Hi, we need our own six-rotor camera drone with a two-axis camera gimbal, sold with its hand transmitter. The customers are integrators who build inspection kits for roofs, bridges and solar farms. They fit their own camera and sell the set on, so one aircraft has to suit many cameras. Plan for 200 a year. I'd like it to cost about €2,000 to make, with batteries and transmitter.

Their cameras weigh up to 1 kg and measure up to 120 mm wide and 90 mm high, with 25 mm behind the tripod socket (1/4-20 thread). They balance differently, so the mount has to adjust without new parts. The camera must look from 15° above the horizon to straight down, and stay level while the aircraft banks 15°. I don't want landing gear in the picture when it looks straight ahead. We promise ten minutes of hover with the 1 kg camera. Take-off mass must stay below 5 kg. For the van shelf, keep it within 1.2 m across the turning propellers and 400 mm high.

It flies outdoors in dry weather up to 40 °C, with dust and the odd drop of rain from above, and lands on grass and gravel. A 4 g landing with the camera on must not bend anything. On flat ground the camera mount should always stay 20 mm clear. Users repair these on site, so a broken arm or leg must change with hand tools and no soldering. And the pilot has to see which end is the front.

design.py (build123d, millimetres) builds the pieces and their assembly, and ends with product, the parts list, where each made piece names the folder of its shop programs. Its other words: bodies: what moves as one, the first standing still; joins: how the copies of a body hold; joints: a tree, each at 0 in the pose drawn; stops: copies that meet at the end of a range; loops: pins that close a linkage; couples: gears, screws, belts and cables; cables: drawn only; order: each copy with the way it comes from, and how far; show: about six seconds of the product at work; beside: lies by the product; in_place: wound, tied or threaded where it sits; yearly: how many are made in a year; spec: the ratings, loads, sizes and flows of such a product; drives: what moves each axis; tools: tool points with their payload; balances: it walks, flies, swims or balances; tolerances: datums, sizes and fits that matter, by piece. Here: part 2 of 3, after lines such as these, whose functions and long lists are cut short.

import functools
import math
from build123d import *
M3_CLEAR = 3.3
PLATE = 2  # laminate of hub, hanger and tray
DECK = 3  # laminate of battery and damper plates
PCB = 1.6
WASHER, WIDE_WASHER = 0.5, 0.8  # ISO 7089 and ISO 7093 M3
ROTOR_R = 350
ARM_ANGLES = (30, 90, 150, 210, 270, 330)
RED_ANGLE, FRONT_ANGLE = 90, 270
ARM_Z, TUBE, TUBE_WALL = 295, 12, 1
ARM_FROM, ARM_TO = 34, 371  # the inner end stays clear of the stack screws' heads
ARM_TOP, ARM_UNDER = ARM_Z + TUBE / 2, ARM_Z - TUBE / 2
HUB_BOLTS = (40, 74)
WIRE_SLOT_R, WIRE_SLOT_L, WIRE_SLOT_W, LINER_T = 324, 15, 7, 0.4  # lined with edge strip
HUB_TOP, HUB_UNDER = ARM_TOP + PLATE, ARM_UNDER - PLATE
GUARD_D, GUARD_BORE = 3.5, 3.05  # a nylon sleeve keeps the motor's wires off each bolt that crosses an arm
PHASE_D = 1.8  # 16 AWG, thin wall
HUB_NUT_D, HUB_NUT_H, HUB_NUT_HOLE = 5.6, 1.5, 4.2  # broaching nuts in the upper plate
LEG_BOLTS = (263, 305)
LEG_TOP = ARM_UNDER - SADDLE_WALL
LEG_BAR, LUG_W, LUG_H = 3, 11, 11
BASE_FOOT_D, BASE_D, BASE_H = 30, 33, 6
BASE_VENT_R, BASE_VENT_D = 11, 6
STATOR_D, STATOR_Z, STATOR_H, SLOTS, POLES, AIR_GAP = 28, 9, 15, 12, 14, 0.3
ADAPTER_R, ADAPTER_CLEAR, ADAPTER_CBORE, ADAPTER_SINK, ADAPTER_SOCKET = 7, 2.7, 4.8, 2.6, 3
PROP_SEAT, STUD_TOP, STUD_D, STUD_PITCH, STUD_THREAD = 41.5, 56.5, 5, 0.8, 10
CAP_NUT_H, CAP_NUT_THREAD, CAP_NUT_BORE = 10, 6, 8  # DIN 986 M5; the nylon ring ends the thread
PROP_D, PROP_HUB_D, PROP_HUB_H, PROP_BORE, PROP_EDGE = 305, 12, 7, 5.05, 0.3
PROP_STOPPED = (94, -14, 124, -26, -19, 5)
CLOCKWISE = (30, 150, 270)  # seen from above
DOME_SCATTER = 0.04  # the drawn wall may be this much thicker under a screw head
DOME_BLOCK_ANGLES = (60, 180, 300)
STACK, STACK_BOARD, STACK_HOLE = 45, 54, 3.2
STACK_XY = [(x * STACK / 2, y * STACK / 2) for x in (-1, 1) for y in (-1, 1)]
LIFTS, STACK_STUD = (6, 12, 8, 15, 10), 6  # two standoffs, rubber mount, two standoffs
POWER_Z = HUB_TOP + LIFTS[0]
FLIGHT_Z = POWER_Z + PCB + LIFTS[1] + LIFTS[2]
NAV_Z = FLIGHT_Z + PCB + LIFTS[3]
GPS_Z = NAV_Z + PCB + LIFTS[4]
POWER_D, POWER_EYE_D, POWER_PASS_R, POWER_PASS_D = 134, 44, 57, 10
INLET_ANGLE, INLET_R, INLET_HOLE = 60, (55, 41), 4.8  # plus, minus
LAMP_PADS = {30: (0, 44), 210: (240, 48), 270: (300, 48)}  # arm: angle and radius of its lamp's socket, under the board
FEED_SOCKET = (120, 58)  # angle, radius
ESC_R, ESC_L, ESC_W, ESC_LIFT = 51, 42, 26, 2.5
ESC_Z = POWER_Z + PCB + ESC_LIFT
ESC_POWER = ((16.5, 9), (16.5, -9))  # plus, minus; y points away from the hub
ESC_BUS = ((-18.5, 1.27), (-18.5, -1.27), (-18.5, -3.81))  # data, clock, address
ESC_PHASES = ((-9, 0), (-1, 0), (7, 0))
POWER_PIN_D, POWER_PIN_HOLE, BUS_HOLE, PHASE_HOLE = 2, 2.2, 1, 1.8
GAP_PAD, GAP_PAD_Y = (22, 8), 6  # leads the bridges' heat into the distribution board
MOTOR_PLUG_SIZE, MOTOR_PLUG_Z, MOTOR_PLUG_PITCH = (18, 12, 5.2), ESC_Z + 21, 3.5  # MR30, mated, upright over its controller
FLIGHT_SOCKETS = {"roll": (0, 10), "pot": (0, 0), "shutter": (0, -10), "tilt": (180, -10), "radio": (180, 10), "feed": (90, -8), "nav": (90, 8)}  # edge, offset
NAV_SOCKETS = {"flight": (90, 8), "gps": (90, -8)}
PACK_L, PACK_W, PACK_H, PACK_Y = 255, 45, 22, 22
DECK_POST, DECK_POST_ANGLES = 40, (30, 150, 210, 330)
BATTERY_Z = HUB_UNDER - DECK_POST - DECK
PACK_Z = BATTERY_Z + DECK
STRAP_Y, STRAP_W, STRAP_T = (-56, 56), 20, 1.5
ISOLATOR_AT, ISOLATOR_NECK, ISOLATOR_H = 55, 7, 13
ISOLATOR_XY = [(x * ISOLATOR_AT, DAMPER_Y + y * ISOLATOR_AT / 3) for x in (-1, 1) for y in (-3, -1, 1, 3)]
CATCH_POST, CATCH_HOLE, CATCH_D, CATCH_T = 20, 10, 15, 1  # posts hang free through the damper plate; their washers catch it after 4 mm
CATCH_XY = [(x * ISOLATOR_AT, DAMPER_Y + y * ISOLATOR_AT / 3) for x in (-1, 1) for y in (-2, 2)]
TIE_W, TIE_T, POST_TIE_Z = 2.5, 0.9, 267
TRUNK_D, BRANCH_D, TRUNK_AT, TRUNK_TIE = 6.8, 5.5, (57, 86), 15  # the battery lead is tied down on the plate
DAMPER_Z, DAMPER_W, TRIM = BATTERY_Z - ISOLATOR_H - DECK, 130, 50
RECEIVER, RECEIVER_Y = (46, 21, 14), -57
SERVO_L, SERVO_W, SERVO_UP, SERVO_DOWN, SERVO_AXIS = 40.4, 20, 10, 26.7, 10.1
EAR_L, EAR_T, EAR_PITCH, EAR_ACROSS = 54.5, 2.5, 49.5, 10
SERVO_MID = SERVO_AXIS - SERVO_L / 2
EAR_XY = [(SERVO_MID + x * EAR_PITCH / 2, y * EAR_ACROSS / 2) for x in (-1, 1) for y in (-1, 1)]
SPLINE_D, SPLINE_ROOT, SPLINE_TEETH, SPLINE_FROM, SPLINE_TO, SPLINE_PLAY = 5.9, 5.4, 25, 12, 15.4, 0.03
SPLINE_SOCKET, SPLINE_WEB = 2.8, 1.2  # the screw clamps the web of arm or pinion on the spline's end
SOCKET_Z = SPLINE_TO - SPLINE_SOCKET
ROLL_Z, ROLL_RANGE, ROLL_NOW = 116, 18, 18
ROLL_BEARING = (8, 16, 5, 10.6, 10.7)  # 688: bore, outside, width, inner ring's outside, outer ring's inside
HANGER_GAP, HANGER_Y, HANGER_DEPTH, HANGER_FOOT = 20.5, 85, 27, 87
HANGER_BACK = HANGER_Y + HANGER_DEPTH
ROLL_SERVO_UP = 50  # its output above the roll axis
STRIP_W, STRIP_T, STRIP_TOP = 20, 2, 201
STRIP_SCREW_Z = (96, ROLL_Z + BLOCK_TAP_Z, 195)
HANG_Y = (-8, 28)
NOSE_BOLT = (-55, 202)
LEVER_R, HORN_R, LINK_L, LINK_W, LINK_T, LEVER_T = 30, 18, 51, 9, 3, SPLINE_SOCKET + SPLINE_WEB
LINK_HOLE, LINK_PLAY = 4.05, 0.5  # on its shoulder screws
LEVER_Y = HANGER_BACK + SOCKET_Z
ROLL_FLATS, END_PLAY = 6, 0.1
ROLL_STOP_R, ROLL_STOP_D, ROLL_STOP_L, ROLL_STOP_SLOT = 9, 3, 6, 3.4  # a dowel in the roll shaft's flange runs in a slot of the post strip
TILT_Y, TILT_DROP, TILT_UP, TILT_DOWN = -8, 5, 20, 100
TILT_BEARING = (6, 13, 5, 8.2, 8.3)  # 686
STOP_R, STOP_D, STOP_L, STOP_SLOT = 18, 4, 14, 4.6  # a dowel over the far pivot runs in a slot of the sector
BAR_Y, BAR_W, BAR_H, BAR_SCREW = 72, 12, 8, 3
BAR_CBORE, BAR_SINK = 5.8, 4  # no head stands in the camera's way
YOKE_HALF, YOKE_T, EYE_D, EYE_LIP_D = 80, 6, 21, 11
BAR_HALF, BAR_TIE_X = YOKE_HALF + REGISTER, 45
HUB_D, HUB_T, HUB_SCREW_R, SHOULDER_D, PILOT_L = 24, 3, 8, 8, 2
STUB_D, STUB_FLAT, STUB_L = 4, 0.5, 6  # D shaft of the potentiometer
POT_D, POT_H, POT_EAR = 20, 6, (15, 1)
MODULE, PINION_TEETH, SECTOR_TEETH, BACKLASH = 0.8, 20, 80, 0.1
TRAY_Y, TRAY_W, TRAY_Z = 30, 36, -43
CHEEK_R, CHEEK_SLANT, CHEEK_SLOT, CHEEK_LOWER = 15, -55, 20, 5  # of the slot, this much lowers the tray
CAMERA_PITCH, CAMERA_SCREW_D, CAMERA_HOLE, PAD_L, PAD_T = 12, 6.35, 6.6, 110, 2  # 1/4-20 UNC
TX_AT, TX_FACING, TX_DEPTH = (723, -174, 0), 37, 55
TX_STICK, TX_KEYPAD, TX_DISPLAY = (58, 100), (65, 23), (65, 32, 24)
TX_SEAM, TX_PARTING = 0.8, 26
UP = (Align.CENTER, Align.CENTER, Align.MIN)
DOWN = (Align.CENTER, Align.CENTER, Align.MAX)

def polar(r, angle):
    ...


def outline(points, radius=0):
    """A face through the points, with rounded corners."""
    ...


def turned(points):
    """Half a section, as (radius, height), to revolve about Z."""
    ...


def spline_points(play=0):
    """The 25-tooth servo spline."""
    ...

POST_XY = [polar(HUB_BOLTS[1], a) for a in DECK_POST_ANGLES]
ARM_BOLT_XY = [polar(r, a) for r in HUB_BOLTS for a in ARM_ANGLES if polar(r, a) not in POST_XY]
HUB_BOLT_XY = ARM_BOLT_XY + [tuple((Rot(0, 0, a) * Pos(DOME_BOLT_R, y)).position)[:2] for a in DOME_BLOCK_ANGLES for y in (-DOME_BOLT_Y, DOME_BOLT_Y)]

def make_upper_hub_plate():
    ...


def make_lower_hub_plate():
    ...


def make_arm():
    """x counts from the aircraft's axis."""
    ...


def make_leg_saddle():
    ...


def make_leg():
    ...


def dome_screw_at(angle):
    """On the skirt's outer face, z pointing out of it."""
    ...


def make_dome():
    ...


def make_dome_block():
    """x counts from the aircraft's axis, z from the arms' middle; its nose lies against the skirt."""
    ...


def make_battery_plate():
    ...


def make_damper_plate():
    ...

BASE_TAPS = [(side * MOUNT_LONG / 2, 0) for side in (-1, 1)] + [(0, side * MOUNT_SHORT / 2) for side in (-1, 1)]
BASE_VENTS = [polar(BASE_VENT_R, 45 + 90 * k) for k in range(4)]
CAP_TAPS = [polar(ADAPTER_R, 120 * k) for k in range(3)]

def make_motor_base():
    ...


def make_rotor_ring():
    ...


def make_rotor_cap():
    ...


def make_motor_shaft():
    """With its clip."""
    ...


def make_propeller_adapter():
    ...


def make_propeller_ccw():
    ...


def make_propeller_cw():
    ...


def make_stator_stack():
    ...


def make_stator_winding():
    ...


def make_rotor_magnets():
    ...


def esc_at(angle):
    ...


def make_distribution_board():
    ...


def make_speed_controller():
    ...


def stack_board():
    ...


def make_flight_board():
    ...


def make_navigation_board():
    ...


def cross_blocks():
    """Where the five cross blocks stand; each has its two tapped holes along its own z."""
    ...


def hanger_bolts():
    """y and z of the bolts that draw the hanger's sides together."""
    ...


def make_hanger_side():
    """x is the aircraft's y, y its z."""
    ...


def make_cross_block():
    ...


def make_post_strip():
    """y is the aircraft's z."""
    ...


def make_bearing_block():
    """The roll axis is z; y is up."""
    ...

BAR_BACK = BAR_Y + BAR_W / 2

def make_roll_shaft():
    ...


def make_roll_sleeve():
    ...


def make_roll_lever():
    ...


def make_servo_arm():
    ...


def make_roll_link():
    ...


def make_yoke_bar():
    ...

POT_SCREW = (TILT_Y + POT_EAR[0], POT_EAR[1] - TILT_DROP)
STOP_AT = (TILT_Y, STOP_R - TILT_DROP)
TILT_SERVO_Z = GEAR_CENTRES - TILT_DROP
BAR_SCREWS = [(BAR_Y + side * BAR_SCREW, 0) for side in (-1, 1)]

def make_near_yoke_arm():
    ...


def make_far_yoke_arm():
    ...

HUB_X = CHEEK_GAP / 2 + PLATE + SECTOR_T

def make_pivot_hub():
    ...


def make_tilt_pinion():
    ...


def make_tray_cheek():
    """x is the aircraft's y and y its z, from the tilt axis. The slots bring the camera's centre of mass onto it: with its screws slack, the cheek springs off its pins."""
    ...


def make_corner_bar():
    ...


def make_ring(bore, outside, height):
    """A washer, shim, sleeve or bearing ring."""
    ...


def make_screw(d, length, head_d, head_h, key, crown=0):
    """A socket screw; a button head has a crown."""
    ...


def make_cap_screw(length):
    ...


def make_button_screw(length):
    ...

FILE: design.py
def make_tapping_screw():
    with BuildPart() as screw:
        revolve(turned([(0, 2.4), (1.8, 2.4), (2.75, 1.3), (2.75, 0), (1.45, 0), (1.45, -7.2), (0.3, -9.5), (0, -9.5)]), Axis.Z)
        with Locations((0, 0, 2.4)), PolarLocations(0, 2, 0, 180):
            Box(3, 0.7, 2.4, mode=Mode.SUBTRACT)
    return screw.part


def make_dowel(d, length):
    with BuildPart() as dowel:
        Cylinder(d / 2, length, align=UP)
        chamfer(dowel.edges().filter_by(GeomType.CIRCLE), d / 10)
    return dowel.part


def make_shoulder_screw():
    with BuildPart() as screw:
        revolve(turned([(0, 7), (3.5, 7), (3.5, 4), (2, 4), (2, 0), (1.5, 0), (1.5, -4), (0, -4)]), Axis.Z)
        with BuildSketch(Plane.XY.offset(7)):
            RegularPolygon(1, 6, major_radius=False)
        extrude(amount=-2, mode=Mode.SUBTRACT)
    return screw.part


def make_lock_nut():
    with BuildPart() as nut:
        with BuildSketch():
            RegularPolygon(5.5 / 2, 6, major_radius=False)
        extrude(amount=2.4)
        Cylinder(2.6, 4, align=UP)
        Hole(3 / 2)
    return nut.part


def make_broaching_nut():
    """Its knurled shank points down, and cuts into the laminate."""
    with BuildPart() as nut:
        Cylinder(HUB_NUT_D / 2, HUB_NUT_H, align=UP)
        Cylinder(HUB_NUT_HOLE / 2 + 0.04, HUB_NUT_H, align=DOWN)
        Hole(3 / 2)
    return nut.part


def make_cap_nut():
    with BuildPart() as nut:
        with BuildSketch():
            RegularPolygon(8 / 2, 6, major_radius=False)
        extrude(amount=4)
        Cylinder(3.9, CAP_NUT_H, align=UP)
        fillet(nut.edges().sort_by(Axis.Z)[-1], 3.6)
        Cylinder(STUD_D / 2, CAP_NUT_BORE, align=UP, mode=Mode.SUBTRACT)
    return nut.part


def make_e_clip(groove, outside, thick):
    with BuildPart() as clip:
        Cylinder(outside / 2, thick, align=UP)
        Hole(groove / 2)
        with Locations((outside / 2, 0)):
            Box(outside, 0.85 * groove, 2 * outside, mode=Mode.SUBTRACT)
    return clip.part


def make_standoff(length, stud=0):
    """M3, 5.5 across flats; a stud points down."""
    with BuildPart() as standoff:
        with BuildSketch():
            RegularPolygon(5.5 / 2, 6, major_radius=False)
        extrude(amount=length)
        with Locations((0, 0, length)):
            Hole(3 / 2, stud or length)
        if stud:
            Cylinder(3 / 2, stud, align=DOWN)
    return standoff.part


def make_rubber_mount():
    with BuildPart() as mount:
        Cylinder(4, LIFTS[2], align=UP)
        with Locations((0, 0, -STACK_STUD)):
            Cylinder(3 / 2, LIFTS[2] + 2 * STACK_STUD, align=UP)
    return mount.part


def make_isolator():
    """A hollow ball with a grooved neck at each end."""
    neck, half = ISOLATOR_NECK / 2, ISOLATOR_H / 2
    with BuildPart() as ball:
        with BuildSketch(Plane.XZ):
            with BuildLine():
                Polyline((2, 0), (2, half + DECK + 2), (4.5, half + DECK + 2), (5.5, half + DECK), (neck, half + DECK), (neck, half), (5.5, half), (5.5, half - 1.5))
                TangentArc((7.5, 0), (5.5, half - 1.5), tangent=(0, 1))
                Line((7.5, 0), (2, 0))
            make_face()
        revolve()
        mirror(about=Plane.XY)
    return ball.part


def make_power_pin():
    with BuildPart() as pin:
        Cylinder(2, ESC_LIFT, align=UP)
        with Locations((0, 0, ESC_LIFT / 2)):
            Cylinder(POWER_PIN_D / 2, ESC_LIFT + 2 * PCB + 2)
    return pin.part


def make_bus_header():
    with BuildPart() as header:
        with Locations((0, ESC_BUS[1][1])):
            Box(2.5, 7.5, ESC_LIFT, align=UP)
        with Locations(*[(0, y, ESC_LIFT / 2) for _, y in ESC_BUS]):
            Box(0.64, 0.64, ESC_LIFT + 2 * PCB + 2)
    return header.part


def make_gap_pad():
    """As squeezed."""
    with BuildPart() as pad:
        Box(*GAP_PAD, ESC_LIFT, align=UP)
    return pad.part


# ---------------------------------------------------------------- bought units

def make_servo_case():
    with BuildPart() as case:
        with BuildSketch(Plane.XY.offset(-SERVO_DOWN)):
            with Locations((SERVO_MID, 0)):
                RectangleRounded(SERVO_L, SERVO_W, 1)
        extrude(amount=SERVO_UP + SERVO_DOWN)
        for z in (5, -17.5):  # seams of lid and floor
            with BuildSketch(Plane.XY.offset(z)):
                with Locations((SERVO_MID, 0)):
                    Rectangle(SERVO_L + 1, SERVO_W + 1)
                    Rectangle(SERVO_L - 0.6, SERVO_W - 0.6, mode=Mode.SUBTRACT)
            extrude(amount=0.25, mode=Mode.SUBTRACT)
        with BuildSketch():
            with Locations((SERVO_MID, 0)):
                RectangleRounded(EAR_L, SERVO_W, 1.6)
            with Locations(*EAR_XY):
                Circle(2.2, mode=Mode.SUBTRACT)
        extrude(amount=EAR_T)
        with BuildSketch(Plane.XY.offset(SERVO_UP)):
            Circle(6.5)
            with Locations((-8, 0)):
                Circle(5)
        extrude(amount=1.6)
        with Locations((0, 0, SERVO_UP + 1.6)):
            Hole(SPLINE_D / 2 + 0.05, 6)
    return case.part


def make_servo_output():
    spline = Pos(0, 0, SPLINE_FROM) * outline(spline_points())
    with BuildPart() as output:
        with Locations((0, 0, SERVO_UP - 4.4)):
            Cylinder(SPLINE_D / 2, SPLINE_FROM - SERVO_UP + 4.4, align=UP)
        extrude(spline, SPLINE_TO - SPLINE_FROM)
        with Locations((0, 0, SPLINE_TO)):
            Hole(3 / 2, 6.5)
    return output.part


def make_pot_body():
    with BuildPart() as pot:
        Cylinder(POT_D / 2, POT_H, align=UP)
        chamfer(pot.edges().sort_by(Axis.Z)[-1], 1)
        with BuildSketch():
            SlotCenterPoint(Vector(POT_EAR) / 2, POT_EAR, 7.5)
        extrude(amount=1.5)
        Hole(4.55)
        with Locations(POT_EAR):
            Hole(M3_CLEAR / 2)
    return pot.part


def make_pot_rotor():
    with BuildPart() as rotor:
        with Locations((0, 0, 0.5)):
            Cylinder(4.5, POT_H + 0.5, align=UP)
        with BuildSketch():
            Circle(STUB_D / 2 - 0.02)
            with Locations((0, STUB_D / 2 - STUB_FLAT + 1.02)):
                Rectangle(STUB_D, 2, mode=Mode.SUBTRACT)
        extrude(amount=POT_H, mode=Mode.SUBTRACT)
    return rotor.part


def make_camera_screw():
    """z = 0 is the tray's underside; a clip in its neck keeps it in its hole."""
    r = CAMERA_SCREW_D / 2
    with BuildPart() as screw:
        revolve(turned([(0, -4), (8, -4), (8, 0), (r, 0), (r, DECK), (2.5, DECK), (2.5, DECK + 0.75), (r, DECK + 0.75), (r, DECK + PAD_T + 4.5), (0, DECK + PAD_T + 4.5)]), Axis.Z)
        with PolarLocations(8.4, 16):
            Hole(0.9)
    return screw.part


def make_pack():
    with BuildPart() as pack:
        Box(PACK_W, PACK_L, PACK_H, align=UP)
        fillet(pack.edges().filter_by(Axis.Z), 9)
        fillet(pack.edges().group_by(Axis.Z)[-1] + pack.edges().group_by(Axis.Z)[0], 4)
    return pack.part


def make_strap():
    """Round both packs and through the battery plate."""
    with BuildPart() as strap:
        with BuildSketch(Plane.XZ):
            with Locations((0, (PACK_H - DECK) / 2)):
                RectangleRounded(2 * (PACK_W + STRAP_T), PACK_H + DECK + 2 * STRAP_T, STRAP_T + 0.1)
                Rectangle(2 * PACK_W, PACK_H + DECK, mode=Mode.SUBTRACT)
        extrude(amount=STRAP_W / 2, both=True)
    return strap.part


def make_receiver():
    with BuildPart() as receiver:
        Box(*RECEIVER, align=DOWN)
        fillet(receiver.edges().filter_by(Axis.Z), 2)
        with Locations((-RECEIVER[0] / 2, 0, -RECEIVER[2] / 2)):  # the bay of its plugs
            Box(2, RECEIVER[1] - 6, 8, mode=Mode.SUBTRACT)
    return receiver.part


def make_gps_module():
    board = stack_board()
    with BuildPart() as gps:
        add(board)
        Box(16, 12, 2.5, align=DOWN)
    return gps.part


def make_gps_antenna():
    with BuildPart() as patch:
        with BuildSketch():
            RectangleRounded(25, 25, 3)
        extrude(amount=4)
    return patch.part


def make_lamp(length):
    """A length of LED tape; its glued back is z = 0."""
    with BuildPart() as lamp:
        Box(length, 8, 1, align=DOWN)
        with GridLocations(12.5, 0, int(length // 12.5), 1):
            Box(5, 5, 2.6, align=DOWN)
    return lamp.part


def make_band(width):
    """Round an arm and the lamp's lead under it."""
    with BuildPart() as band:
        with BuildSketch(Plane.YZ):
            Polygon((-6.6, 6.6), (-6.6, -6.4), (-1.2, -8.8), (1.2, -8.8), (6.6, -6.4), (6.6, 6.6), align=None)
            Polygon((-6, 6), (-6, -6), (-1, -8.2), (1, -8.2), (6, -6), (6, 6), align=None, mode=Mode.SUBTRACT)
        extrude(amount=width / 2, both=True)
    return band.part


def make_tie(length, height, width=TIE_W):
    """A cable tie or tape drawn round what fills this room; a tie's head is left off"""
    with BuildPart() as tie:
        with BuildSketch():
            RectangleRounded(length + 2 * TIE_T, height + 2 * TIE_T, TIE_T + 0.1)
            Rectangle(length, height, mode=Mode.SUBTRACT)
        extrude(amount=width / 2, both=True)
    return tie.part


def make_slot_liner():
    """Grips the edge of the wires' slot; z = 0 is the arm's underside."""
    with BuildPart() as liner:
        for z, height, grown in ((-LINER_T, LINER_T, 2 * LINER_T), (0, TUBE_WALL, 0), (TUBE_WALL, LINER_T, 2 * LINER_T)):
            with BuildSketch(Plane.XY.offset(z)):
                SlotOverall(WIRE_SLOT_L + grown, WIRE_SLOT_W + grown)
                SlotOverall(WIRE_SLOT_L - 2 * LINER_T, WIRE_SLOT_W - 2 * LINER_T, mode=Mode.SUBTRACT)
            extrude(amount=height)
    return liner.part


def make_plug(length, width, height):
    """A keyed plug in its socket, along x."""
    with BuildPart() as plug:
        Box(length, width, height)
        chamfer(plug.edges().filter_by(Axis.X).group_by(Axis.Y)[-1], height / 3.5)
        with GridLocations(length / 5, 0, 3, 1), Locations((0, 0, height / 2), (0, 0, -height / 2)):
            Box(1, width, 1, mode=Mode.SUBTRACT)
    return plug.part


def make_shrunk_sleeve(length, width, height):
    """A splice or a plug in heat-shrink sleeve, along x."""
    with BuildPart() as sleeve:
        Box(length, width, height)
        fillet(sleeve.edges(), min(width, height) / 3)
    return sleeve.part


def make_aerial_tip():
    """It grips the wire's end."""
    with BuildPart() as tip:
        Cylinder(3, 7)
        fillet(tip.edges().filter_by(GeomType.CIRCLE), 2)
    return tip.part


def make_shutter_plug():
    with BuildPart() as plug:
        revolve(turned([(0, 0), (1.8, 0), (3, -6), (3, -32), (4.5, -34), (4.5, -48), (0, -48)]), Axis.Z)
    return plug.part


# The transmitter stands with its face on y = 0, looking to -y; TX_FACE's z points at the pilot.
# Its sticks, knobs and switches move; they are drawn fixed, at their middles
TX_FACE = Plane.XZ


def make_transmitter_case():
    half = [(88, 0), (96, 28), (100, 80), (97, 126), (93, 148), (40, 158)]
    front = TX_FACE * outline(half + [(-x, z) for x, z in half[::-1]], 14)
    parting = Pos(0, TX_PARTING) * Face(front.outer_wire().offset_2d(1), [front.outer_wire().offset_2d(-TX_SEAM)])
    with BuildPart() as case:
        extrude(front, TX_DEPTH, dir=(0, 1, 0))
        fillet(case.edges().group_by(Axis.Y)[0] + case.edges().group_by(Axis.Y)[-1], 7)
        extrude(parting, TX_SEAM, dir=(0, 1, 0), mode=Mode.SUBTRACT)
        with BuildSketch(TX_FACE):  # seams of the switch panels and the grips
            for side in (-1, 1):
                with Locations((side * 68, 132)):
                    Rectangle(60, TX_SEAM, rotation=-side * 3)
                SlotArc(Edge.make_three_point_arc((side * 41, 22), (side * 58, 48), (side * 94, 50)), TX_SEAM)
        extrude(amount=-TX_SEAM, mode=Mode.SUBTRACT)
        with BuildSketch(TX_FACE):
            Polygon((-38, 3), (38, 3), (43, 75), (40, 170), (-40, 170), (-43, 75), align=None)
        extrude(amount=-12, mode=Mode.SUBTRACT)
        with BuildSketch(TX_FACE):
            with Locations((-TX_STICK[0], TX_STICK[1]), TX_STICK):
                Circle(29)
        extrude(amount=-12, mode=Mode.SUBTRACT)
        with BuildSketch(TX_FACE):
            for side in (-1, 1):
                with Locations((side * 81, 126), (side * 86, 63)):  # screw heads
                    Circle(3)
                with Locations((side * 58, 62)):  # trim keys
                    SlotOverall(18, 5)
                with Locations(*[(side * 90, z) for z in (14, 26, 38)]):  # ribs of the grip
                    Rectangle(14, 2)
        extrude(amount=-1.5, mode=Mode.SUBTRACT)
    return case.part


def make_transmitter_panel():
    face = TX_FACE.offset(2)
    blank = face * outline([(-38, 3), (38, 3), (43, 75), (40, 167), (-40, 167), (-43, 75)], 5)
    with BuildPart() as panel:
        extrude(blank, 14, dir=(0, 1, 0))
        with Locations((0, 26, 162.5)):
            Box(70, 28, 9)
        with BuildSketch(face):
            with Locations((-TX_STICK[0], TX_STICK[1]), TX_STICK):
                Circle(29)
        extrude(amount=-14, mode=Mode.SUBTRACT)
        with BuildSketch(face):
            with Locations((0, TX_DISPLAY[2])):
                Rectangle(*TX_DISPLAY[:2])
            with Locations((0, 70)):  # well of the power switch
                RectangleRounded(42, 19, 2)
            with Locations(*[(0, 112 + 4 * k) for k in range(4)]):  # loudspeaker
                SlotOverall(40, 1.6)
            with Locations((-19, 93), (19, 93)):  # trim keys
                SlotOverall(14, 5, rotation=90)
        extrude(amount=-2, mode=Mode.SUBTRACT)
    return panel.part


def make_transmitter_display():
    with BuildPart() as display:
        Box(*TX_DISPLAY[:2], 1.5, align=UP)
    return display.part


def make_transmitter_stick_well():
    with BuildPart() as well:
        revolve(turned([(0, -12), (29, -12), (29, 2), (27.5, 4), (25, 4), (22, -7), (0, -7)]), Axis.Z)
        with Locations((0, 0, -7)):
            Box(38, 18, 5, align=UP)
    return well.part


def make_transmitter_stick():
    with BuildPart() as stick:
        revolve(turned([(0, 0), (2, 0), (2, 14), (4, 15), (4, 29), (3, 30), (0, 30)]), Axis.Z)
    return stick.part


def make_transmitter_keypad():
    with BuildPart() as keypad:
        Cylinder(14.5, 1.5, align=UP)
        Cylinder(5.5, 2.5, align=UP)
        with PolarLocations(10, 4):
            Cylinder(1.2, 2, align=UP)
    return keypad.part


def make_transmitter_knob():
    with BuildPart() as knob:
        Cone(6.5, 5.5, 9, align=UP)
        with PolarLocations(6.4, 10):
            Hole(0.9)
    return knob.part


def make_transmitter_toggle():
    with BuildPart() as toggle:
        revolve(turned([(0, 0), (4.5, 0), (4.5, 2), (3, 2), (3, 5), (1.4, 5), (2.4, 21), (0, 22)]), Axis.Z)
    return toggle.part


def make_transmitter_slider():
    with BuildPart() as slider:
        Box(26, 13, 4, align=UP)
        with Locations((0, 0, 4)), GridLocations(0, 3.5, 1, 3):
            Box(26, 1, 1.2, mode=Mode.SUBTRACT)
    return slider.part


def make_transmitter_handle():
    with BuildPart() as handle:
        with BuildLine(TX_FACE) as path:
            FilletPolyline((-54, 0), (-54, 19), (54, 19), (54, 0), radius=6)
        with BuildSketch(Plane((-54, 0, 0))):
            Circle(2.3)
        sweep(path=path.wire())
    return handle.part


def make_transmitter_aerial():
    with BuildPart() as aerial:
        revolve(turned([(0, 0), (12, 0), (6.5, 10), (4, 23), (0, 23)]), Axis.Z)
        with Locations(Location((-4, 0, 21), (0, 49, 0))):
            Cylinder(4.3, 88, align=UP)
        fillet(aerial.edges().sort_by(Axis.X)[-1], 3)
    return aerial.part


# ---------------------------------------------------------------- places

FLIP = Rot(180, 0, 0)
SIDES = (-1, 1)
ARMS = {a: Rot(0, 0, a) for a in ARM_ANGLES}
LEG_ANGLES = [a for a in ARM_ANGLES if a != FRONT_ANGLE]
MOTORS = [ARMS[a] * Pos(ROTOR_R, 0, ARM_TOP) for a in ARM_ANGLES]
ROTORS = [motor * Rot(0, 0, stopped - a) for motor, stopped, a in zip(MOTORS, PROP_STOPPED, ARM_ANGLES)]
POST_TIES = {side: Pos(*xy, POST_TIE_Z) for side, xy in zip(SIDES, POST_XY[2:])}  # on the front posts
TIP_LAMP_L = 18  # between the holes of the motor's screws
STRIP_LAMP = (175, 150)  # middle and length of the strip under the arm at 30 degrees
BAND_R = 195
LAMP_TIE_R, LAMP_TAPE_R, LAMP_TAPE_W = 162.5, 240, 19  # on the arm at 30 degrees

ROLL = Pos(0, 0, ROLL_Z) * Rot(0, ROLL_NOW, 0)
TILT = ROLL * Pos(0, TILT_Y, -TILT_DROP)


def facing(x, y, z, way, x_dir=(1, 0, 0)):
    """A place whose z points that way."""
    return Location(Plane((x, y, z), x_dir=x_dir, z_dir=way))


def across(x, y=0, z=0, side=1):
    """A place on a plane of constant x, its own x along the aircraft's y and its z toward that side."""
    return facing(x, y, z, (side, 0, 0), (0, 1, 0))


def roll_linkage():
    """Pin on the lever, pin on the servo arm, and the servo's axis, as (x, z)."""
    lever_pin = Vector(-LEVER_R * math.cos(math.radians(ROLL_NOW)), ROLL_Z + LEVER_R * math.sin(math.radians(ROLL_NOW)))
    servo = Vector(0, ROLL_Z + ROLL_SERVO_UP)
    reach = lever_pin - servo
    opening = math.degrees(math.acos((HORN_R ** 2 + reach.length ** 2 - LINK_L ** 2) / (2 * HORN_R * reach.length)))
    return lever_pin, servo + reach.normalized().rotate(Axis.Z, -opening) * HORN_R, servo


def aft(start, toward, y):
    """A place on a plane of constant y, its x from one (x, z) toward another."""
    return facing(start.X, y, start.Y, (0, 1, 0), (toward.X - start.X, 0, toward.Y - start.Y))


LEVER_PIN, HORN_PIN, SERVO_CENTRE = roll_linkage()
LINK_Y = LEVER_Y + LEVER_T
ROLL_SERVO = facing(0, HANGER_BACK, SERVO_CENTRE.Y, (0, 1, 0), (0, 0, 1))
ROLL_OUTPUT = aft(SERVO_CENTRE, HORN_PIN, HANGER_BACK)
ROLL_SHAFT = ROLL * facing(0, BAR_BACK, 0, (0, 1, 0), (-1, 0, 0))
BLOCK = facing(0, HANGER_Y + HANGER_DEPTH / 2, ROLL_Z, (0, -1, 0))
TILT_SERVO = ROLL * facing(-YOKE_HALF - YOKE_T - EAR_T, TILT_Y, TILT_SERVO_Z, (1, 0, 0), (0, -1, 0))
TILT_OUTPUT = TILT_SERVO * Rot(0, 0, 180 / PINION_TEETH)
PIVOTS = [TILT * across(-HUB_X) * Rot(0, 0, CHEEK_SLANT + 90) * FLIP, TILT * across(HUB_X) * Rot(0, 0, CHEEK_SLANT + 90)]
PIVOT_BEARINGS = [TILT * across(side * YOKE_HALF, side=side) for side in SIDES]
ROLL_BEARINGS = [facing(0, y, ROLL_Z, (0, 1, 0)) for y in (HANGER_Y, HANGER_BACK - ROLL_BEARING[2])]
TRAY = TILT * Pos(0, TRAY_Y, TRAY_Z)

MOTOR_PLUGS = {a: esc_at(a) * Pos(*ESC_PHASES[1], MOTOR_PLUG_Z) * Rot(0, 0, 90) * Rot(0, -90, 0) for a in ARM_ANGLES}
SPLICE = Pos(56, 126, 229) * Rot(0, 0, 90) * Rot(0, 40, 0)
PACK_PLUGS = [Pos(14, 196, 159) * Rot(0, 0, -45), Pos(22, 224, 224) * Rot(0, 0, 90) * Rot(0, 90, 0)]
SPLICE_SIZE, PACK_PLUG_SIZE, PACK_PLUG_PITCH = (30, 18, 13), (30, 21, 10), 11  # XT90, mated
LEAD_PLUGS = {"roll": Pos(76, -16, 200) * Rot(0, 0, 90) * Rot(0, 45, 0), "shutter": Pos(76, -52, 186) * Rot(0, 0, 90) * Rot(0, 28, 0)}
LEAD_PLUG_SIZE = (20, 4, 7)
AERIAL_TIPS = ((80, -79, 226.5), (-54, -80, 227.5))
SHUTTER_PLUG = (84, -42, 91)

TX = Pos(*TX_AT) * Rot(0, 0, TX_FACING)
TX_FRONT = TX * Location(TX_FACE)
TX_UNIT = "hand transmitter, 2.4 GHz, 12 channels, with its battery"


# ---------------------------------------------------------------- wiring

def at(place, *xyz):
    return tuple((place * Pos(*xyz)).position)


def cable(d, finish, points):
    """Points on the frame, or (body, point). A servo's, sensor's or lamp's lead of several cores is drawn as one cable"""
    spots = [p if isinstance(p[0], str) else ("frame", p) for p in points]
    return {"d": d, "finish": finish, "through": [[body, [round(v, 2) for v in p]] for body, p in spots]}


def socket(sockets, name, z, out=0):
    """The mouth of a socket on a board of the stack, or a point in front of it."""
    edge, offset = sockets[name]
    return at(Rot(0, 0, edge), STACK_BOARD / 2 + out, offset, z + PCB + 2.5)


def phase_wires(angle):
    """From the winding, down through the base, into the arm, past its sleeves, up through the hub and over into the plug; and from that into the controller."""
    vent, low, beside = Vector(ROTOR_R, 0) + Vector(BASE_VENTS[1]), FLIGHT_Z - 11, (GUARD_D + TUBE - 2 * TUBE_WALL) / 4
    for (dx, dy), lane, (y, z), pad in zip(((1, -0.3), (-1, -0.3), (0, 1.4)), (-1, 0, 1), ((-beside, 0), (beside, 1.2), (beside, -1.2)), ESC_PHASES[::-1]):
        x0, y0, z, slot, abreast = vent.X + dx, vent.Y + dy, ARM_Z + z, (WIRE_SLOT_R + 3 - 3 * abs(lane), 1.4 * lane), 1.9 * lane
        pin = lambda end, out=0: at(MOTOR_PLUGS[angle], end * (MOTOR_PLUG_SIZE[0] / 2 + out), MOTOR_PLUG_PITCH * lane, 0)
        top = pin(1)[2]
        way = [(x0, y0, ARM_TOP + STATOR_Z - 2), (x0, y0, ARM_TOP), (x0, y0, ARM_UNDER + 3), (x0 - 5, y0, ARM_UNDER - 5), (slot[0] + 5, slot[1] + 2, ARM_UNDER - 6), (*slot, ARM_UNDER + 0.5),
               (WIRE_SLOT_R - 9, y * 0.9, z), (LEG_BOLTS[1], y, z), (LEG_BOLTS[1] - 12, y, z), (LEG_BOLTS[0], y, z), (170, y, z), (HUB_BOLTS[1], y, z), (HUB_BOLTS[0], y, z), (ARM_FROM - 3, y, z),
               (21.5, 0.9 * y, z + 1.5), (18, abreast, HUB_TOP + 2), (19, abreast, low - 6), (25, abreast, low), (33, abreast, low), (ESC_R - 12, abreast, low + 7), (ESC_R - 12, abreast, top),
               (ESC_R - 6, 1.5 * abreast, top + 7)]
        yield cable(PHASE_D, "black plastic", [at(ARMS[angle], *p) for p in way] + [pin(1, 1), pin(1)])
        yield cable(PHASE_D, "black plastic", [pin(-1), pin(-1, 1), *[at(esc_at(angle), *pad, ESC_Z + PCB + up) for up in (1.5, 0)]])


def battery_wires():
    """The trunk from the distribution board to the splice, and a branch through a plug to each pack."""
    pack_end, pack_z = PACK_Y + PACK_L / 2, PACK_Z + PACK_H / 2
    trunks = ([(31, 52, 281), (43, 60, 277), (52, 68, 268), (53.6, 77, 256)], [(25, 38, 281), (40, 45, 276), (54, 53, 272), (60.4, 66, 262), (60.4, 77, 254)])
    for pole, r, trunk, finish in zip((1, -1), INLET_R, trunks, ("red rubber", "black rubber")):
        (x, y), apart = polar(r, INLET_ANGLE), pole * PACK_PLUG_PITCH / 2
        tied = [(TRUNK_AT[0] - pole * TRUNK_D / 2, TRUNK_AT[1] + dy, PACK_Z + TRUNK_D / 2 + 0.1) for dy in (-1, 4, 12)]
        yield cable(TRUNK_D, finish, [(x, y, POWER_Z), (x, y, HUB_UNDER + 6), *trunk, *tied, at(SPLICE, -SPLICE_SIZE[0] / 2, pole * SPLICE_SIZE[1] / 4, 0)])
        fork = lambda branch, out: at(SPLICE, SPLICE_SIZE[0] / 2 + out, pole * SPLICE_SIZE[1] / 4, BRANCH_D / 2 * branch)
        end = lambda k, side, out=0: at(PACK_PLUGS[k], side * (PACK_PLUG_SIZE[0] / 2 + out), apart, 0)
        for way in ([fork(1, 0), fork(1, 8), (38 - apart, 178, 198), (25 - apart, 206, 192), end(1, 1, 2), end(1, 1)],
                    [end(1, -1), end(1, -1, 3), (22 - apart, 204, 255), (22 - apart, 170, pack_z), (22 - apart, pack_end, pack_z)],
                    [fork(-1, 0), fork(-1, 8), (51 - apart, 158, 193), (44 + 0.7 * apart, 167 + 0.7 * apart, 172), end(0, 1, 3), end(0, 1)],
                    [end(0, -1), end(0, -1, 3), (-12 + 0.7 * apart, 222 + 0.7 * apart, 181), (-16 + apart, 216, 223), (-22 + apart, 180, 250), (-22 + apart, pack_end, pack_z)]):
            yield cable(BRANCH_D, finish, way)


def signal_wires():
    flight = lambda name, out=0: socket(FLIGHT_SOCKETS, name, FLIGHT_Z, out)
    nav = lambda name, out=0: socket(NAV_SOCKETS, name, NAV_Z, out)
    yoke = lambda *xyz: ("yoke", at(ROLL, *xyz))
    plug = lambda name, end: [at(LEAD_PLUGS[name], end * (LEAD_PLUG_SIZE[0] / 2 + out), 0, 0) for out in (0, 3)][::end]

    def down(name, side, y):
        """From the flight board through the distribution board and the hub."""
        x = side * POWER_PASS_R
        return [flight(name), flight(name, 8), (x - side * 8, y, FLIGHT_Z), (x, y, POWER_Z + 9), (x, y, POWER_Z), (x, y, HUB_UNDER + 2)]

    def tied(side, x, y):
        """On under the hub, down a front post through its tie, and out past the battery plate."""
        return [at(POST_TIES[side], side * (x + out), y + back, z) for out, back, z in ((-6, 26, 14), (1, 9, 12), (0, 0, 3), (0, 0, -3), (7, 0, -20))]

    lead_x, lead_z = SERVO_AXIS, 4 - SERVO_DOWN  # where a servo's lead leaves its case
    on_bar = BAR_H / 2 + 1
    yield cable(3, "grey plastic", down("roll", 1, 2.6) + tied(1, 4.9, -1.2) + [(76, -34, 225)] + plug("roll", -1))
    yield cable(3, "black plastic", plug("roll", 1) + [(74, 16, 192), (54, 50, 201), (24, 88, 185), (8, 96, 183), at(ROLL_SERVO, lead_x + 3, 0, lead_z + 2), at(ROLL_SERVO, lead_x, 0, lead_z)])
    yield cable(2, "black plastic", down("pot", 1, 0) + tied(1, 3.8, 1.6) + [(76, -8, 221), (62, 44, 209), (34, 74, 185), (24, 80, 145), yoke(BAR_TIE_X - 5, BAR_Y, on_bar + 0.5), yoke(BAR_TIE_X, BAR_Y, on_bar),
                                                                           yoke(70, BAR_Y, on_bar + 2), yoke(YOKE_HALF + 6, 64, 9), yoke(YOKE_HALF + 9, 48, 4), yoke(YOKE_HALF + 9, 20, 4), yoke(YOKE_HALF + YOKE_T + 3, TILT_Y + 7, -TILT_DROP + 7)])
    yield cable(2, "grey plastic", down("shutter", 1, -2.2) + tied(1, 5.8, 1.4) + [(78, -62, 231), (77, -78, 209)] + plug("shutter", -1))
    yield cable(2, "black plastic", plug("shutter", 1) + [(82, -37, 165), (84, -42, 125), SHUTTER_PLUG])
    loop = [(-98, -42, 213), (-107, -36, 180), (-108, -24, 147), (-103, -20, 141)]  # pays out as the yoke rolls its servo down
    yield cable(3, "black plastic", down("tilt", -1, 2) + tied(-1, 5.2, 0) + loop + [("yoke", at(TILT_SERVO, lead_x + 9, 3, lead_z)), ("yoke", at(TILT_SERVO, lead_x, 0, lead_z))])
    radio_z = HUB_UNDER - RECEIVER[2] / 2
    yield cable(3, "orange plastic", down("radio", -1, -2) + [(-54, -10, radio_z - 2), (-46, -40, radio_z - 2), (-34, RECEIVER_Y, radio_z), (1 - RECEIVER[0] / 2, RECEIVER_Y, radio_z)])
    yield cable(1.6, "white plastic", [(RECEIVER[0] / 2, RECEIVER_Y + 4, radio_z), (36, RECEIVER_Y + 2, radio_z - 2), (58, -66, 267), (77, -77, 245), AERIAL_TIPS[0]])  # aerials
    yield cable(1.6, "white plastic", [(-12, RECEIVER_Y - RECEIVER[1] / 2, radio_z), (-20, -78, radio_z - 4), (-50, -84, 271), (-57, -83, 247), AERIAL_TIPS[1]])
    feed = polar(FEED_SOCKET[1], FEED_SOCKET[0])
    yield cable(3, "red plastic", [(*feed, POWER_Z + PCB + 7), (feed[0] + 2, feed[1] - 1, POWER_Z + 16), (-14, 44, FLIGHT_Z + 2), (3, 44, FLIGHT_Z + 4), flight("feed", 8), flight("feed")])
    to_nav = [flight("nav"), flight("nav", 5), (-8, STACK_BOARD / 2 + 13, (flight("nav")[2] + nav("flight")[2]) / 2), nav("flight", 5), nav("flight")]
    to_gps = [nav("gps"), nav("gps", 4), (8, STACK_BOARD / 2 + 10, NAV_Z + 9), (8, STACK_BOARD / 2 + 4, GPS_Z + 0.8), (8, STACK_BOARD / 2, GPS_Z + 0.8)]
    for lead in (to_nav, to_gps):
        for pin, colour in zip((3, 1, -1, -3), ("red", "black", "white", "blue")):  # 5 V, ground, and the serial pair
            yield cable(1.2, f"{colour} plastic", [(x + pin, y, z) for x, y, z in lead])


def lamp_wire(angle):
    pad_angle, pad_r = LAMP_PADS[angle]
    x, y = polar(pad_r, pad_angle)
    under = lambda r, y=0, drop=1.1: at(ARMS[angle], r, y, ARM_UNDER - drop)
    side = math.copysign(1, pad_angle - angle)
    aside = side * (28 if angle == FRONT_ANGLE else 17)  # round the receiver, or a post
    start = [(x, y, POWER_Z - 6), (x, y, HUB_UNDER + 1), under(48, aside, 10), under(72, 0.95 * aside, 11), under(92, 0.3 * aside, 10)]
    if angle == 30:
        return cable(1.6, "black plastic", start + [under(STRIP_LAMP[0] - STRIP_LAMP[1] / 2)])
    tip = [under(230, 3, 5), under(254, 9, 8), under(314, 9, 9), under(326, -4, 9), under(337, -7, 4), under(ROTOR_R - TIP_LAMP_L / 2 + 2, -4, 1)]
    return cable(1.6, "black plastic", start + [under(125, 0, 6), under(BAND_R - 12), under(BAND_R), under(BAND_R + 12)] + tip)


# ---------------------------------------------------------------- lists for the product

def copies(name, *numbers):
    return [f"{name}-{n}" for n in numbers]


def every(name, count):
    return copies(name, *range(1, count + 1))


def put(names, way=(0, 0, 1), travel=30, **more):
    return {"put": [names] if isinstance(names, str) else names, "from": [round(v, 5) for v in way], "travel": travel, **more}


def way(place, *xyz):
    """A direction of that place."""
    return tuple(Vector(at(place, *xyz)) - place.position)


def made(folder, material, finish):
    return {"folder": folder, "material": material, "finish": finish}


def unit(name, material, finish, grams, **more):
    return {"bought": name, "material": material, "finish": finish, "grams": grams, **more}


def fit(size, d, *point):
    return {"at": list(point), "d": d, "size": size}


def thread(male, z0, z1, d=3, pitch=0.5, xy=(0, 0)):
    return {"male": male, "d": d, "pitch": pitch, "from": [*xy, z0], "to": [*xy, z1]}


MOTOR_SCREW, ADAPTER_SCREW = "Motor screw, thread lock", "Adapter screw, thread lock"
STATOR_PARTS, BELL_PARTS = ("Motor base", "Wire sleeve", "Stator stack", "Stator winding"), ("Rotor cap", "Rotor ring", "Rotor magnets", "Motor shaft")
PROPS = [f"Propeller {'CW' if a in CLOCKWISE else 'CCW'}-{k // 2 + 1}" for k, a in enumerate(ARM_ANGLES)]
ARM_COPIES = ["Arm-1", "Red arm-1", *copies("Arm", 2, 3, 4, 5)]
GUARDS = [(a, r) for a in ARM_ANGLES for r in HUB_BOLTS + LEG_BOLTS * (a in LEG_ANGLES)]
BLOCK_BOLTS = range(len(ARM_BOLT_XY) + 1, len(HUB_BOLT_XY) + 1)
LOWER, OUTWARD = (0, 0, -1), {a: (*polar(1, a), 0) for a in range(0, 360, 30)}


def rotor_body(k):
    return [f"{name}-{k}" for name in (*BELL_PARTS, "Propeller adapter", "Propeller washer", "Propeller nut")] + copies(ADAPTER_SCREW, 3 * k - 2, 3 * k - 1, 3 * k) + [PROPS[k - 1]]


def arm_guards(k):
    return [f"Bolt sleeve-{n}" for n, (angle, _) in enumerate(GUARDS, 1) if angle == ARM_ANGLES[k - 1]]


def arm_steps(k):
    """The sleeves are in before the motor's wires are drawn through and get their plug."""
    return [{"group": f"arm {k}", "steps": [
        {"put": [ARM_COPIES[k - 1]]}, put(arm_guards(k), travel=15), put(f"Slot liner-{k}", LOWER, 10), put([f"{name}-{k}" for name in STATOR_PARTS + BELL_PARTS]),
        put(copies(MOTOR_SCREW, 2 * k - 1, 2 * k), LOWER, 20), put(f"Propeller adapter-{k}", travel=10), put(copies(ADAPTER_SCREW, 3 * k - 2, 3 * k - 1, 3 * k))]}]


def leg_steps(k):
    sideways = way(ARMS[LEG_ANGLES[k - 1]], 0, -1, 0)
    return [{"group": f"leg {k}", "steps": [{"put": [f"Leg-{k}"]}, put(copies("Leg nut", 2 * k - 1, 2 * k), sideways, 12), put(f"Leg saddle-{k}", travel=10)]}]


SIDEWAYS = {side: way(ROLL, side, 0, 0) for side in SIDES}
TRAY_UP, TRAY_DOWN, BACK, FRONT = way(ROLL, 0, 0, 1), way(ROLL, 0, 0, -1), (0, 1, 0), (0, -1, 0)
TRANSMITTER = {"case": (1, "#4a4b50 plastic", 620), "panel": (1, "#14161f plastic", 50), "display": (1, "#3f7564 plastic", 10), "stick well": (2, "black plastic", 30), "stick": (2, "aluminium", 3),
               "keypad": (2, "black plastic", 2), "keypad ring": (2, "#2f6f9a plastic", 1), "knob": (3, "black plastic", 2), "toggle": (7, "chrome", 3), "slider": (1, "aluminium", 2),
               "strap eye": (1, "chrome", 3), "handle": (1, "chrome", 18), "aerial": (1, "black rubber", 12)}
TX_METALS = {"aluminium": "aluminium", "chrome": "steel"}
TRANSMITTER_COPIES = [name for part, (count, _, _) in TRANSMITTER.items() for name in every(f"Transmitter {part}", count)]
ROLL_SERVO_UNIT = "hobby servo standard 55 g, metal gears, with potentiometer, 5 V, 1 N m"
TILT_SERVO_UNIT = "hobby servo standard 40 g, turns on and on, 5 V, 0.4 N m"
MOTOR_UNIT = "brushless outrunner motor 2815, 770 KV, 350 W, balanced, with 600 mm leads"
PROP_UNIT = "propeller 12 x 4.5, balanced, bore 5"
POT_UNIT = "hollow-shaft potentiometer 20 mm, 10k linear, 4 mm D bore"
GPS_UNIT = "satellite receiver module with patch antenna, 5 V 0.2 W"

if __name__ == "__main__":
    arm, leg, saddle, dome_block = make_arm(), make_leg(), make_leg_saddle(), make_dome_block()

    base, stack, winding, cap, ring, magnets = make_motor_base(), make_stator_stack(), make_stator_winding(), make_rotor_cap(), make_rotor_ring(), make_rotor_magnets()
    shaft, adapter, prop_cw, prop_ccw, controller = make_motor_shaft(), make_propeller_adapter(), make_propeller_cw(), make_propeller_ccw(), make_speed_controller()
    roll_inner, roll_outer = make_ring(ROLL_BEARING[0], ROLL_BEARING[3], ROLL_BEARING[2]), make_ring(ROLL_BEARING[4], *ROLL_BEARING[1:3])
    tilt_inner, tilt_outer = make_ring(TILT_BEARING[0], TILT_BEARING[3], TILT_BEARING[2]), make_ring(TILT_BEARING[4], *TILT_BEARING[1:3])
    cap_screw = {length: make_cap_screw(length) for length in (6, 10, 12, 14, 18, 22, 30)}
    button = {length: make_button_screw(length) for length in (6, 8, 10)}
    adapter_screw, tapping, shoulder_screw = make_screw(2.5, 8, 4.5, 2.5, 2), make_tapping_screw(), make_shoulder_screw()
    lock_nut, cap_nut, hub_nut, guard = make_lock_nut(), make_cap_nut(), make_broaching_nut(), make_ring(GUARD_BORE, GUARD_D, TUBE)
    catch_post, catch_washer, gap_pad, motor_plug = make_standoff(CATCH_POST), make_ring(3.2, CATCH_D, CATCH_T), make_gap_pad(), make_plug(*MOTOR_PLUG_SIZE)
    lead_plug, aerial_tip = make_shrunk_sleeve(*LEAD_PLUG_SIZE), make_aerial_tip()
    washer, wide_washer, prop_washer = make_ring(3.2, 7, WASHER), make_ring(3.2, 9, WIDE_WASHER), make_ring(5.3, 10, 1)
    link_washer, wire_sleeve, liner = make_ring(4.05, 8, WASHER), make_ring(5, BASE_VENT_D, BASE_H + 0.5), make_slot_liner()
    spacer, low_standoff, mid_standoff, top_standoff, post = make_standoff(LIFTS[0]), make_standoff(LIFTS[1]), make_standoff(LIFTS[3]), make_standoff(LIFTS[4], STACK_STUD), make_standoff(DECK_POST)
    mount, isolator, pin, header, pack, strap = make_rubber_mount(), make_isolator(), make_power_pin(), make_bus_header(), make_pack(), make_strap()
    servo_case, servo_output, hanger_side, cross_block = make_servo_case(), make_servo_output(), make_hanger_side(), make_cross_block()
    pivot_hub, cheek, corner_bar, tip_lamp, tie, pack_plug = make_pivot_hub(), make_tray_cheek(), make_corner_bar(), make_lamp(TIP_LAMP_L), make_band(3.6), make_plug(*PACK_PLUG_SIZE)
    well, stick, keypad, keypad_ring = make_transmitter_stick_well(), make_transmitter_stick(), make_transmitter_keypad(), make_ring(29, 34, 1.2)
    knob, toggle, post_tie = make_transmitter_knob(), make_transmitter_toggle(), make_tie(10, 5.5)
    leg_bolts = [ARMS[a] * Pos(r, 0) for a in LEG_ANGLES for r in LEG_BOLTS]
    hang_screws = [Pos(side * EAR_ACROSS / 2, y, DAMPER_Z + DECK) for y in HANG_Y for side in SIDES]
    ears = [servo * Pos(x, y, EAR_T if servo is ROLL_SERVO else 0) * (Pos() if servo is ROLL_SERVO else FLIP) for servo in (ROLL_SERVO, TILT_SERVO) for x, y in EAR_XY]
    lever_ends, pinion_end = [ROLL_OUTPUT * Pos(0, 0, SOCKET_Z + LEVER_T), ROLL_SHAFT * Pos(0, 0, LINK_Y - BAR_BACK)], TILT_OUTPUT * Pos(0, 0, SPLINE_TO + SPLINE_WEB)
    link_pins = [facing(p.X, LINK_Y, p.Y, (0, 1, 0)) for p in (HORN_PIN, LEVER_PIN)]
    hanger_x = HANGER_GAP / 2 + PLATE

    assembly = Compound(children=[
        Pos(0, 0, HUB_UNDER) * make_lower_hub_plate(),  # Lower hub plate-1
        Pos(0, 0, ARM_TOP) * make_upper_hub_plate(),  # Upper hub plate-1
        *[ARMS[a] * Pos(0, 0, ARM_Z) * arm for a in ARM_ANGLES if a != RED_ANGLE],  # Arm
        ARMS[RED_ANGLE] * Pos(0, 0, ARM_Z) * arm,  # Red arm-1
        *[Rot(0, 0, a) * Pos(0, 0, ARM_Z) * dome_block for a in DOME_BLOCK_ANGLES],  # Dome block
        *[ARMS[a] * Pos(r, 0, ARM_UNDER) * guard for a, r in GUARDS],  # Bolt sleeve
        *[Pos(x, y, HUB_UNDER) * FLIP * washer for x, y in HUB_BOLT_XY],  # Hub washer
        *[Pos(x, y, HUB_UNDER - WASHER) * FLIP * cap_screw[18] for x, y in HUB_BOLT_XY],  # Hub bolt, thread lock
        *[Pos(x, y, HUB_TOP) * washer for x, y in POST_XY],  # Post washer
        *[Pos(x, y, HUB_TOP + WASHER) * cap_screw[22] for x, y in POST_XY],  # Post bolt, thread lock
        *[Pos(x, y, HUB_TOP) * hub_nut for x, y in HUB_BOLT_XY],  # Hub nut
        *[ARMS[a] * Rot(90, 0, 0) * leg for a in LEG_ANGLES],  # Leg
        *[ARMS[a] * Pos(sum(LEG_BOLTS) / 2, 0, LEG_TOP) * saddle for a in LEG_ANGLES],  # Leg saddle
        *[place * Pos(0, 0, ARM_TOP) * wide_washer for place in leg_bolts],  # Leg washer
        *[place * Pos(0, 0, ARM_TOP + WIDE_WASHER) * cap_screw[22] for place in leg_bolts],  # Leg bolt
        *[place * Pos(0, 0, LEG_TOP - LEG_BAR) * FLIP * Rot(0, 0, 30) * lock_nut for place in leg_bolts],  # Leg nut

        *[motor * Pos(x, y, -TUBE_WALL) * FLIP * cap_screw[6] for motor in MOTORS for x, y in BASE_TAPS[:2]],  # Motor screw, thread lock
        *[motor * base for motor in MOTORS],  # Motor base
        *[motor * Pos(*BASE_VENTS[1]) * wire_sleeve for motor in MOTORS],  # Wire sleeve
        *[ARMS[a] * Pos(WIRE_SLOT_R, 0, ARM_UNDER) * liner for a in ARM_ANGLES],  # Slot liner
        *[motor * Pos(0, 0, STATOR_Z) * stack for motor in MOTORS],  # Stator stack
        *[motor * Pos(0, 0, STATOR_Z) * winding for motor in MOTORS],  # Stator winding
        *[rotor * shaft for rotor in ROTORS],  # Motor shaft
        *[rotor * cap for rotor in ROTORS],  # Rotor cap
        *[rotor * ring for rotor in ROTORS],  # Rotor ring
        *[rotor * Pos(0, 0, STATOR_Z) * magnets for rotor in ROTORS],  # Rotor magnets
        *[rotor * adapter for rotor in ROTORS],  # Propeller adapter
        *[rotor * Pos(x, y, PROP_SEAT - ADAPTER_SINK) * adapter_screw for rotor in ROTORS for x, y in CAP_TAPS],  # Adapter screw, thread lock
        *[rotor * Pos(0, 0, PROP_SEAT + PROP_HUB_H / 2) * prop_cw for rotor, a in zip(ROTORS, ARM_ANGLES) if a in CLOCKWISE],  # Propeller CW
        *[rotor * Pos(0, 0, PROP_SEAT + PROP_HUB_H / 2) * prop_ccw for rotor, a in zip(ROTORS, ARM_ANGLES) if a not in CLOCKWISE],  # Propeller CCW
        *[rotor * Pos(0, 0, PROP_SEAT + PROP_HUB_H) * prop_washer for rotor in ROTORS],  # Propeller washer
        *[rotor * Pos(0, 0, PROP_SEAT + PROP_HUB_H + 1) * cap_nut for rotor in ROTORS],  # Propeller nut

        *[Pos(x, y, ARM_TOP) * FLIP * cap_screw[14] for x, y in STACK_XY],  # Stack screw, thread lock
        *[Pos(x, y, HUB_TOP) * spacer for x, y in STACK_XY],  # Stack spacer
        Pos(0, 0, POWER_Z) * make_distribution_board(),  # Distribution board-1
        *[esc_at(a) * Pos(x, y, POWER_Z + PCB) * pin for a in ARM_ANGLES for x, y in ESC_POWER],  # Power pin
        *[esc_at(a) * Pos(ESC_BUS[0][0], 0, POWER_Z + PCB) * header for a in ARM_ANGLES],  # Bus header
        *[esc_at(a) * Pos(ESC_PHASES[1][0], GAP_PAD_Y, POWER_Z + PCB) * gap_pad for a in ARM_ANGLES],  # Thermal pad
        *[esc_at(a) * Pos(0, 0, ESC_Z) * controller for a in ARM_ANGLES],  # Speed controller
        *[place * motor_plug for place in MOTOR_PLUGS.values()],  # Motor plug
        *[Pos(x, y, POWER_Z + PCB) * low_standoff for x, y in STACK_XY],  # Lower standoff
        *[Pos(x, y, FLIGHT_Z - LIFTS[2]) * mount for x, y in STACK_XY],  # Rubber mount
        Pos(0, 0, FLIGHT_Z) * make_flight_board(),  # Flight board-1
        *[Pos(x, y, FLIGHT_Z + PCB) * mid_standoff for x, y in STACK_XY],  # Middle standoff
        Pos(0, 0, NAV_Z) * make_navigation_board(),  # Navigation board-1
        *[Pos(x, y, NAV_Z + PCB) * top_standoff for x, y in STACK_XY],  # Upper standoff
        Pos(0, 0, GPS_Z) * make_gps_module(),  # GPS module-1
        Pos(0, 0, GPS_Z + PCB) * make_gps_antenna(),  # GPS antenna-1
        *[Pos(x, y, GPS_Z + PCB) * button[6] for x, y in STACK_XY],  # GPS screw, thread lock
        Pos(0, 0, 0) * make_dome(),  # Dome-1
        *[dome_screw_at(a) * Pos(0, 0, DOME_SCATTER) * tapping for a in DOME_BLOCK_ANGLES],  # Dome screw

        Pos(0, RECEIVER_Y, HUB_UNDER) * make_receiver(),  # Radio receiver-1
        *[Pos(*spot) * aerial_tip for spot in AERIAL_TIPS],  # Aerial tip
        *[ARMS[a] * Pos(ROTOR_R, 0, ARM_UNDER) * tip_lamp for a in (210, FRONT_ANGLE)],  # Tip lamp
        ARMS[30] * Pos(STRIP_LAMP[0], 0, ARM_UNDER) * make_lamp(STRIP_LAMP[1]),  # Strip lamp-1
        ARMS[FRONT_ANGLE] * Pos(BAND_R, 0, ARM_Z) * make_band(18),  # Tape band-1
        *[ARMS[a] * Pos(BAND_R, 0, ARM_Z) * tie for a in (RED_ANGLE, 210)],  # Cable tie
        ARMS[30] * across(LAMP_TIE_R, 0, ARM_Z - 0.5) * make_tie(TUBE, TUBE + 1),  # Lamp tie-1
        ARMS[30] * across(LAMP_TAPE_R, 0, ARM_Z - 1.3) * make_tie(TUBE, TUBE + 2.6, LAMP_TAPE_W),  # Lamp tape-1
        *[Pos(x, y, PACK_Z) * post for x, y in POST_XY],  # Deck post
        *[place * Pos(side * 1.8, 0) * post_tie for side, place in POST_TIES.items()],  # Post tie
        Pos(0, 0, BATTERY_Z) * make_battery_plate(),  # Battery plate-1
        facing(*TRUNK_AT, PACK_Z + (TRUNK_D - DECK) / 2, FRONT) * make_tie(TRUNK_TIE, TRUNK_D + DECK),  # Trunk tie-1
        *[Pos(x, y, BATTERY_Z) * FLIP * button[10] for x, y in POST_XY],  # Deck screw, thread lock
        *[Pos(side * PACK_W / 2, PACK_Y, PACK_Z) * pack for side in SIDES],  # Battery pack
        *[Pos(0, y, PACK_Z) * strap for y in STRAP_Y],  # Battery strap
        SPLICE * make_shrunk_sleeve(*SPLICE_SIZE),  # Lead splice-1
        *[place * pack_plug for place in PACK_PLUGS],  # Pack plug
        Pos(*SHUTTER_PLUG) * make_shutter_plug(),  # Shutter plug-1
        *[place * lead_plug for place in LEAD_PLUGS.values()],  # Lead plug
        *[Pos(x, y, BATTERY_Z - ISOLATOR_H / 2) * isolator for x, y in ISOLATOR_XY],  # Isolator
        *[Pos(x, y, BATTERY_Z - CATCH_POST) * catch_post for x, y in CATCH_XY],  # Catch post
        *[Pos(x, y, BATTERY_Z - CATCH_POST) * FLIP * catch_washer for x, y in CATCH_XY],  # Catch washer
        *[Pos(x, y, PACK_Z) * button[8] for x, y in CATCH_XY],  # Catch screw, thread lock
        *[Pos(x, y, BATTERY_Z - CATCH_POST - CATCH_T) * FLIP * button[8] for x, y in CATCH_XY],  # Catch screw, thread lock

        Pos(0, 0, DAMPER_Z) * make_damper_plate(),  # Damper plate-1
        *[place * washer for place in hang_screws],  # Hanging washer
        *[place * Pos(0, 0, WASHER) * button[10] for place in hang_screws],  # Hanging screw, thread lock
        *[across(x) * hanger_side for x in (-hanger_x, HANGER_GAP / 2)],  # Hanger side
        *[place * cross_block for place in cross_blocks()],  # Cross block
        across(-HANGER_GAP / 2, *NOSE_BOLT) * make_ring(3.2, 6, HANGER_GAP - WASHER),  # Nose spacer-1
        across(HANGER_GAP / 2 - WASHER, *NOSE_BOLT) * washer,  # Nose washer-1
        BLOCK * make_bearing_block(),  # Bearing block-1
        *[across(hanger_x, y, z) * cap_screw[30] for y, z in hanger_bolts()],  # Hanger bolt
        *[across(-hanger_x, y, z, -1) * lock_nut for y, z in hanger_bolts()],  # Hanger nut
        facing(0, HANGER_Y, 0, FRONT) * make_post_strip(),  # Post strip-1
        *[facing(side * EAR_ACROSS / 2, HANGER_Y - STRIP_T, z, FRONT) * button[8] for z in STRIP_SCREW_Z for side in SIDES],  # Strip screw, thread lock
        *[place * roll_outer for place in ROLL_BEARINGS],  # Roll bearing outer
        *[place * roll_inner for place in ROLL_BEARINGS],  # Roll bearing inner
        *[place * tilt_outer for place in PIVOT_BEARINGS],  # Gimbal bearing outer
        *[place * tilt_inner for place in PIVOT_BEARINGS],  # Gimbal bearing inner
        ROLL_SERVO * servo_case,  # Roll servo case-1
        ROLL_OUTPUT * servo_output,  # Roll servo output-1
        ROLL_OUTPUT * Pos(0, 0, SOCKET_Z) * make_servo_arm(),  # Servo arm-1
        *[place * washer for place in ears],  # Ear washer
        *[place * Pos(0, 0, WASHER) * button[8] for place in ears],  # Ear screw, thread lock
        *[place * wide_washer for place in lever_ends],  # Lever washer
        *[place * Pos(0, 0, WIDE_WASHER) * button[6] for place in lever_ends],  # Lever screw, thread lock
        aft(HORN_PIN, LEVER_PIN, LINK_Y + WASHER + LINK_PLAY / 2) * make_roll_link(),  # Roll link-1
        *[place * link_washer for place in link_pins],  # Link washer
        *[place * shoulder_screw for place in link_pins],  # Link pin, thread lock

        ROLL_SHAFT * make_roll_shaft(),  # Roll shaft-1
        ROLL_SHAFT * Pos(0, ROLL_STOP_R, 0.5) * make_dowel(ROLL_STOP_D, ROLL_STOP_L),  # Roll stop pin-1
        facing(0, HANGER_BACK + END_PLAY, ROLL_Z, BACK) * make_roll_sleeve(),  # Roll sleeve-1
        ROLL_SHAFT * Pos(0, 0, LEVER_Y - BAR_BACK) * make_roll_lever(),  # Roll lever-1
        ROLL * Pos(0, BAR_Y, 0) * make_yoke_bar(),  # Yoke bar-1
        ROLL * across(BAR_TIE_X, BAR_Y, 1) * make_tie(BAR_W, BAR_H + 2),  # Bar tie-1
        *[ROLL * facing(side * HUB_SCREW_R, BAR_Y - BAR_W / 2 + BAR_SINK, 0, FRONT) * cap_screw[12] for side in SIDES],  # Bar screw, thread lock
        ROLL * across(-YOKE_HALF - YOKE_T) * make_far_yoke_arm(),  # Far yoke arm-1
        ROLL * across(-YOKE_HALF - YOKE_T, *STOP_AT) * make_dowel(STOP_D, STOP_L),  # Stop pin-1
        ROLL * across(YOKE_HALF) * make_near_yoke_arm(),  # Near yoke arm-1
        *[ROLL * across(side * (YOKE_HALF + YOKE_T), y, z, side) * cap_screw[10] for side in SIDES for y, z in BAR_SCREWS],  # Yoke screw, thread lock
        TILT_SERVO * servo_case,  # Tilt servo case-1
        TILT_OUTPUT * servo_output,  # Tilt servo output-1
        TILT_OUTPUT * Pos(0, 0, SOCKET_Z) * make_tilt_pinion(),  # Tilt pinion-1
        pinion_end * button[6],  # Pinion screw, thread lock-1
        TILT * across(YOKE_HALF + YOKE_T) * make_pot_body(),  # Potentiometer body-1
        ROLL * across(YOKE_HALF + YOKE_T + 1.5, *POT_SCREW) * button[6],  # Potentiometer screw, thread lock-1

        PIVOTS[1] * Pos(0, 0, YOKE_HALF + YOKE_T - HUB_X) * make_pot_rotor(),  # Potentiometer rotor-1
        *[place * pivot_hub for place in PIVOTS],  # Pivot hub
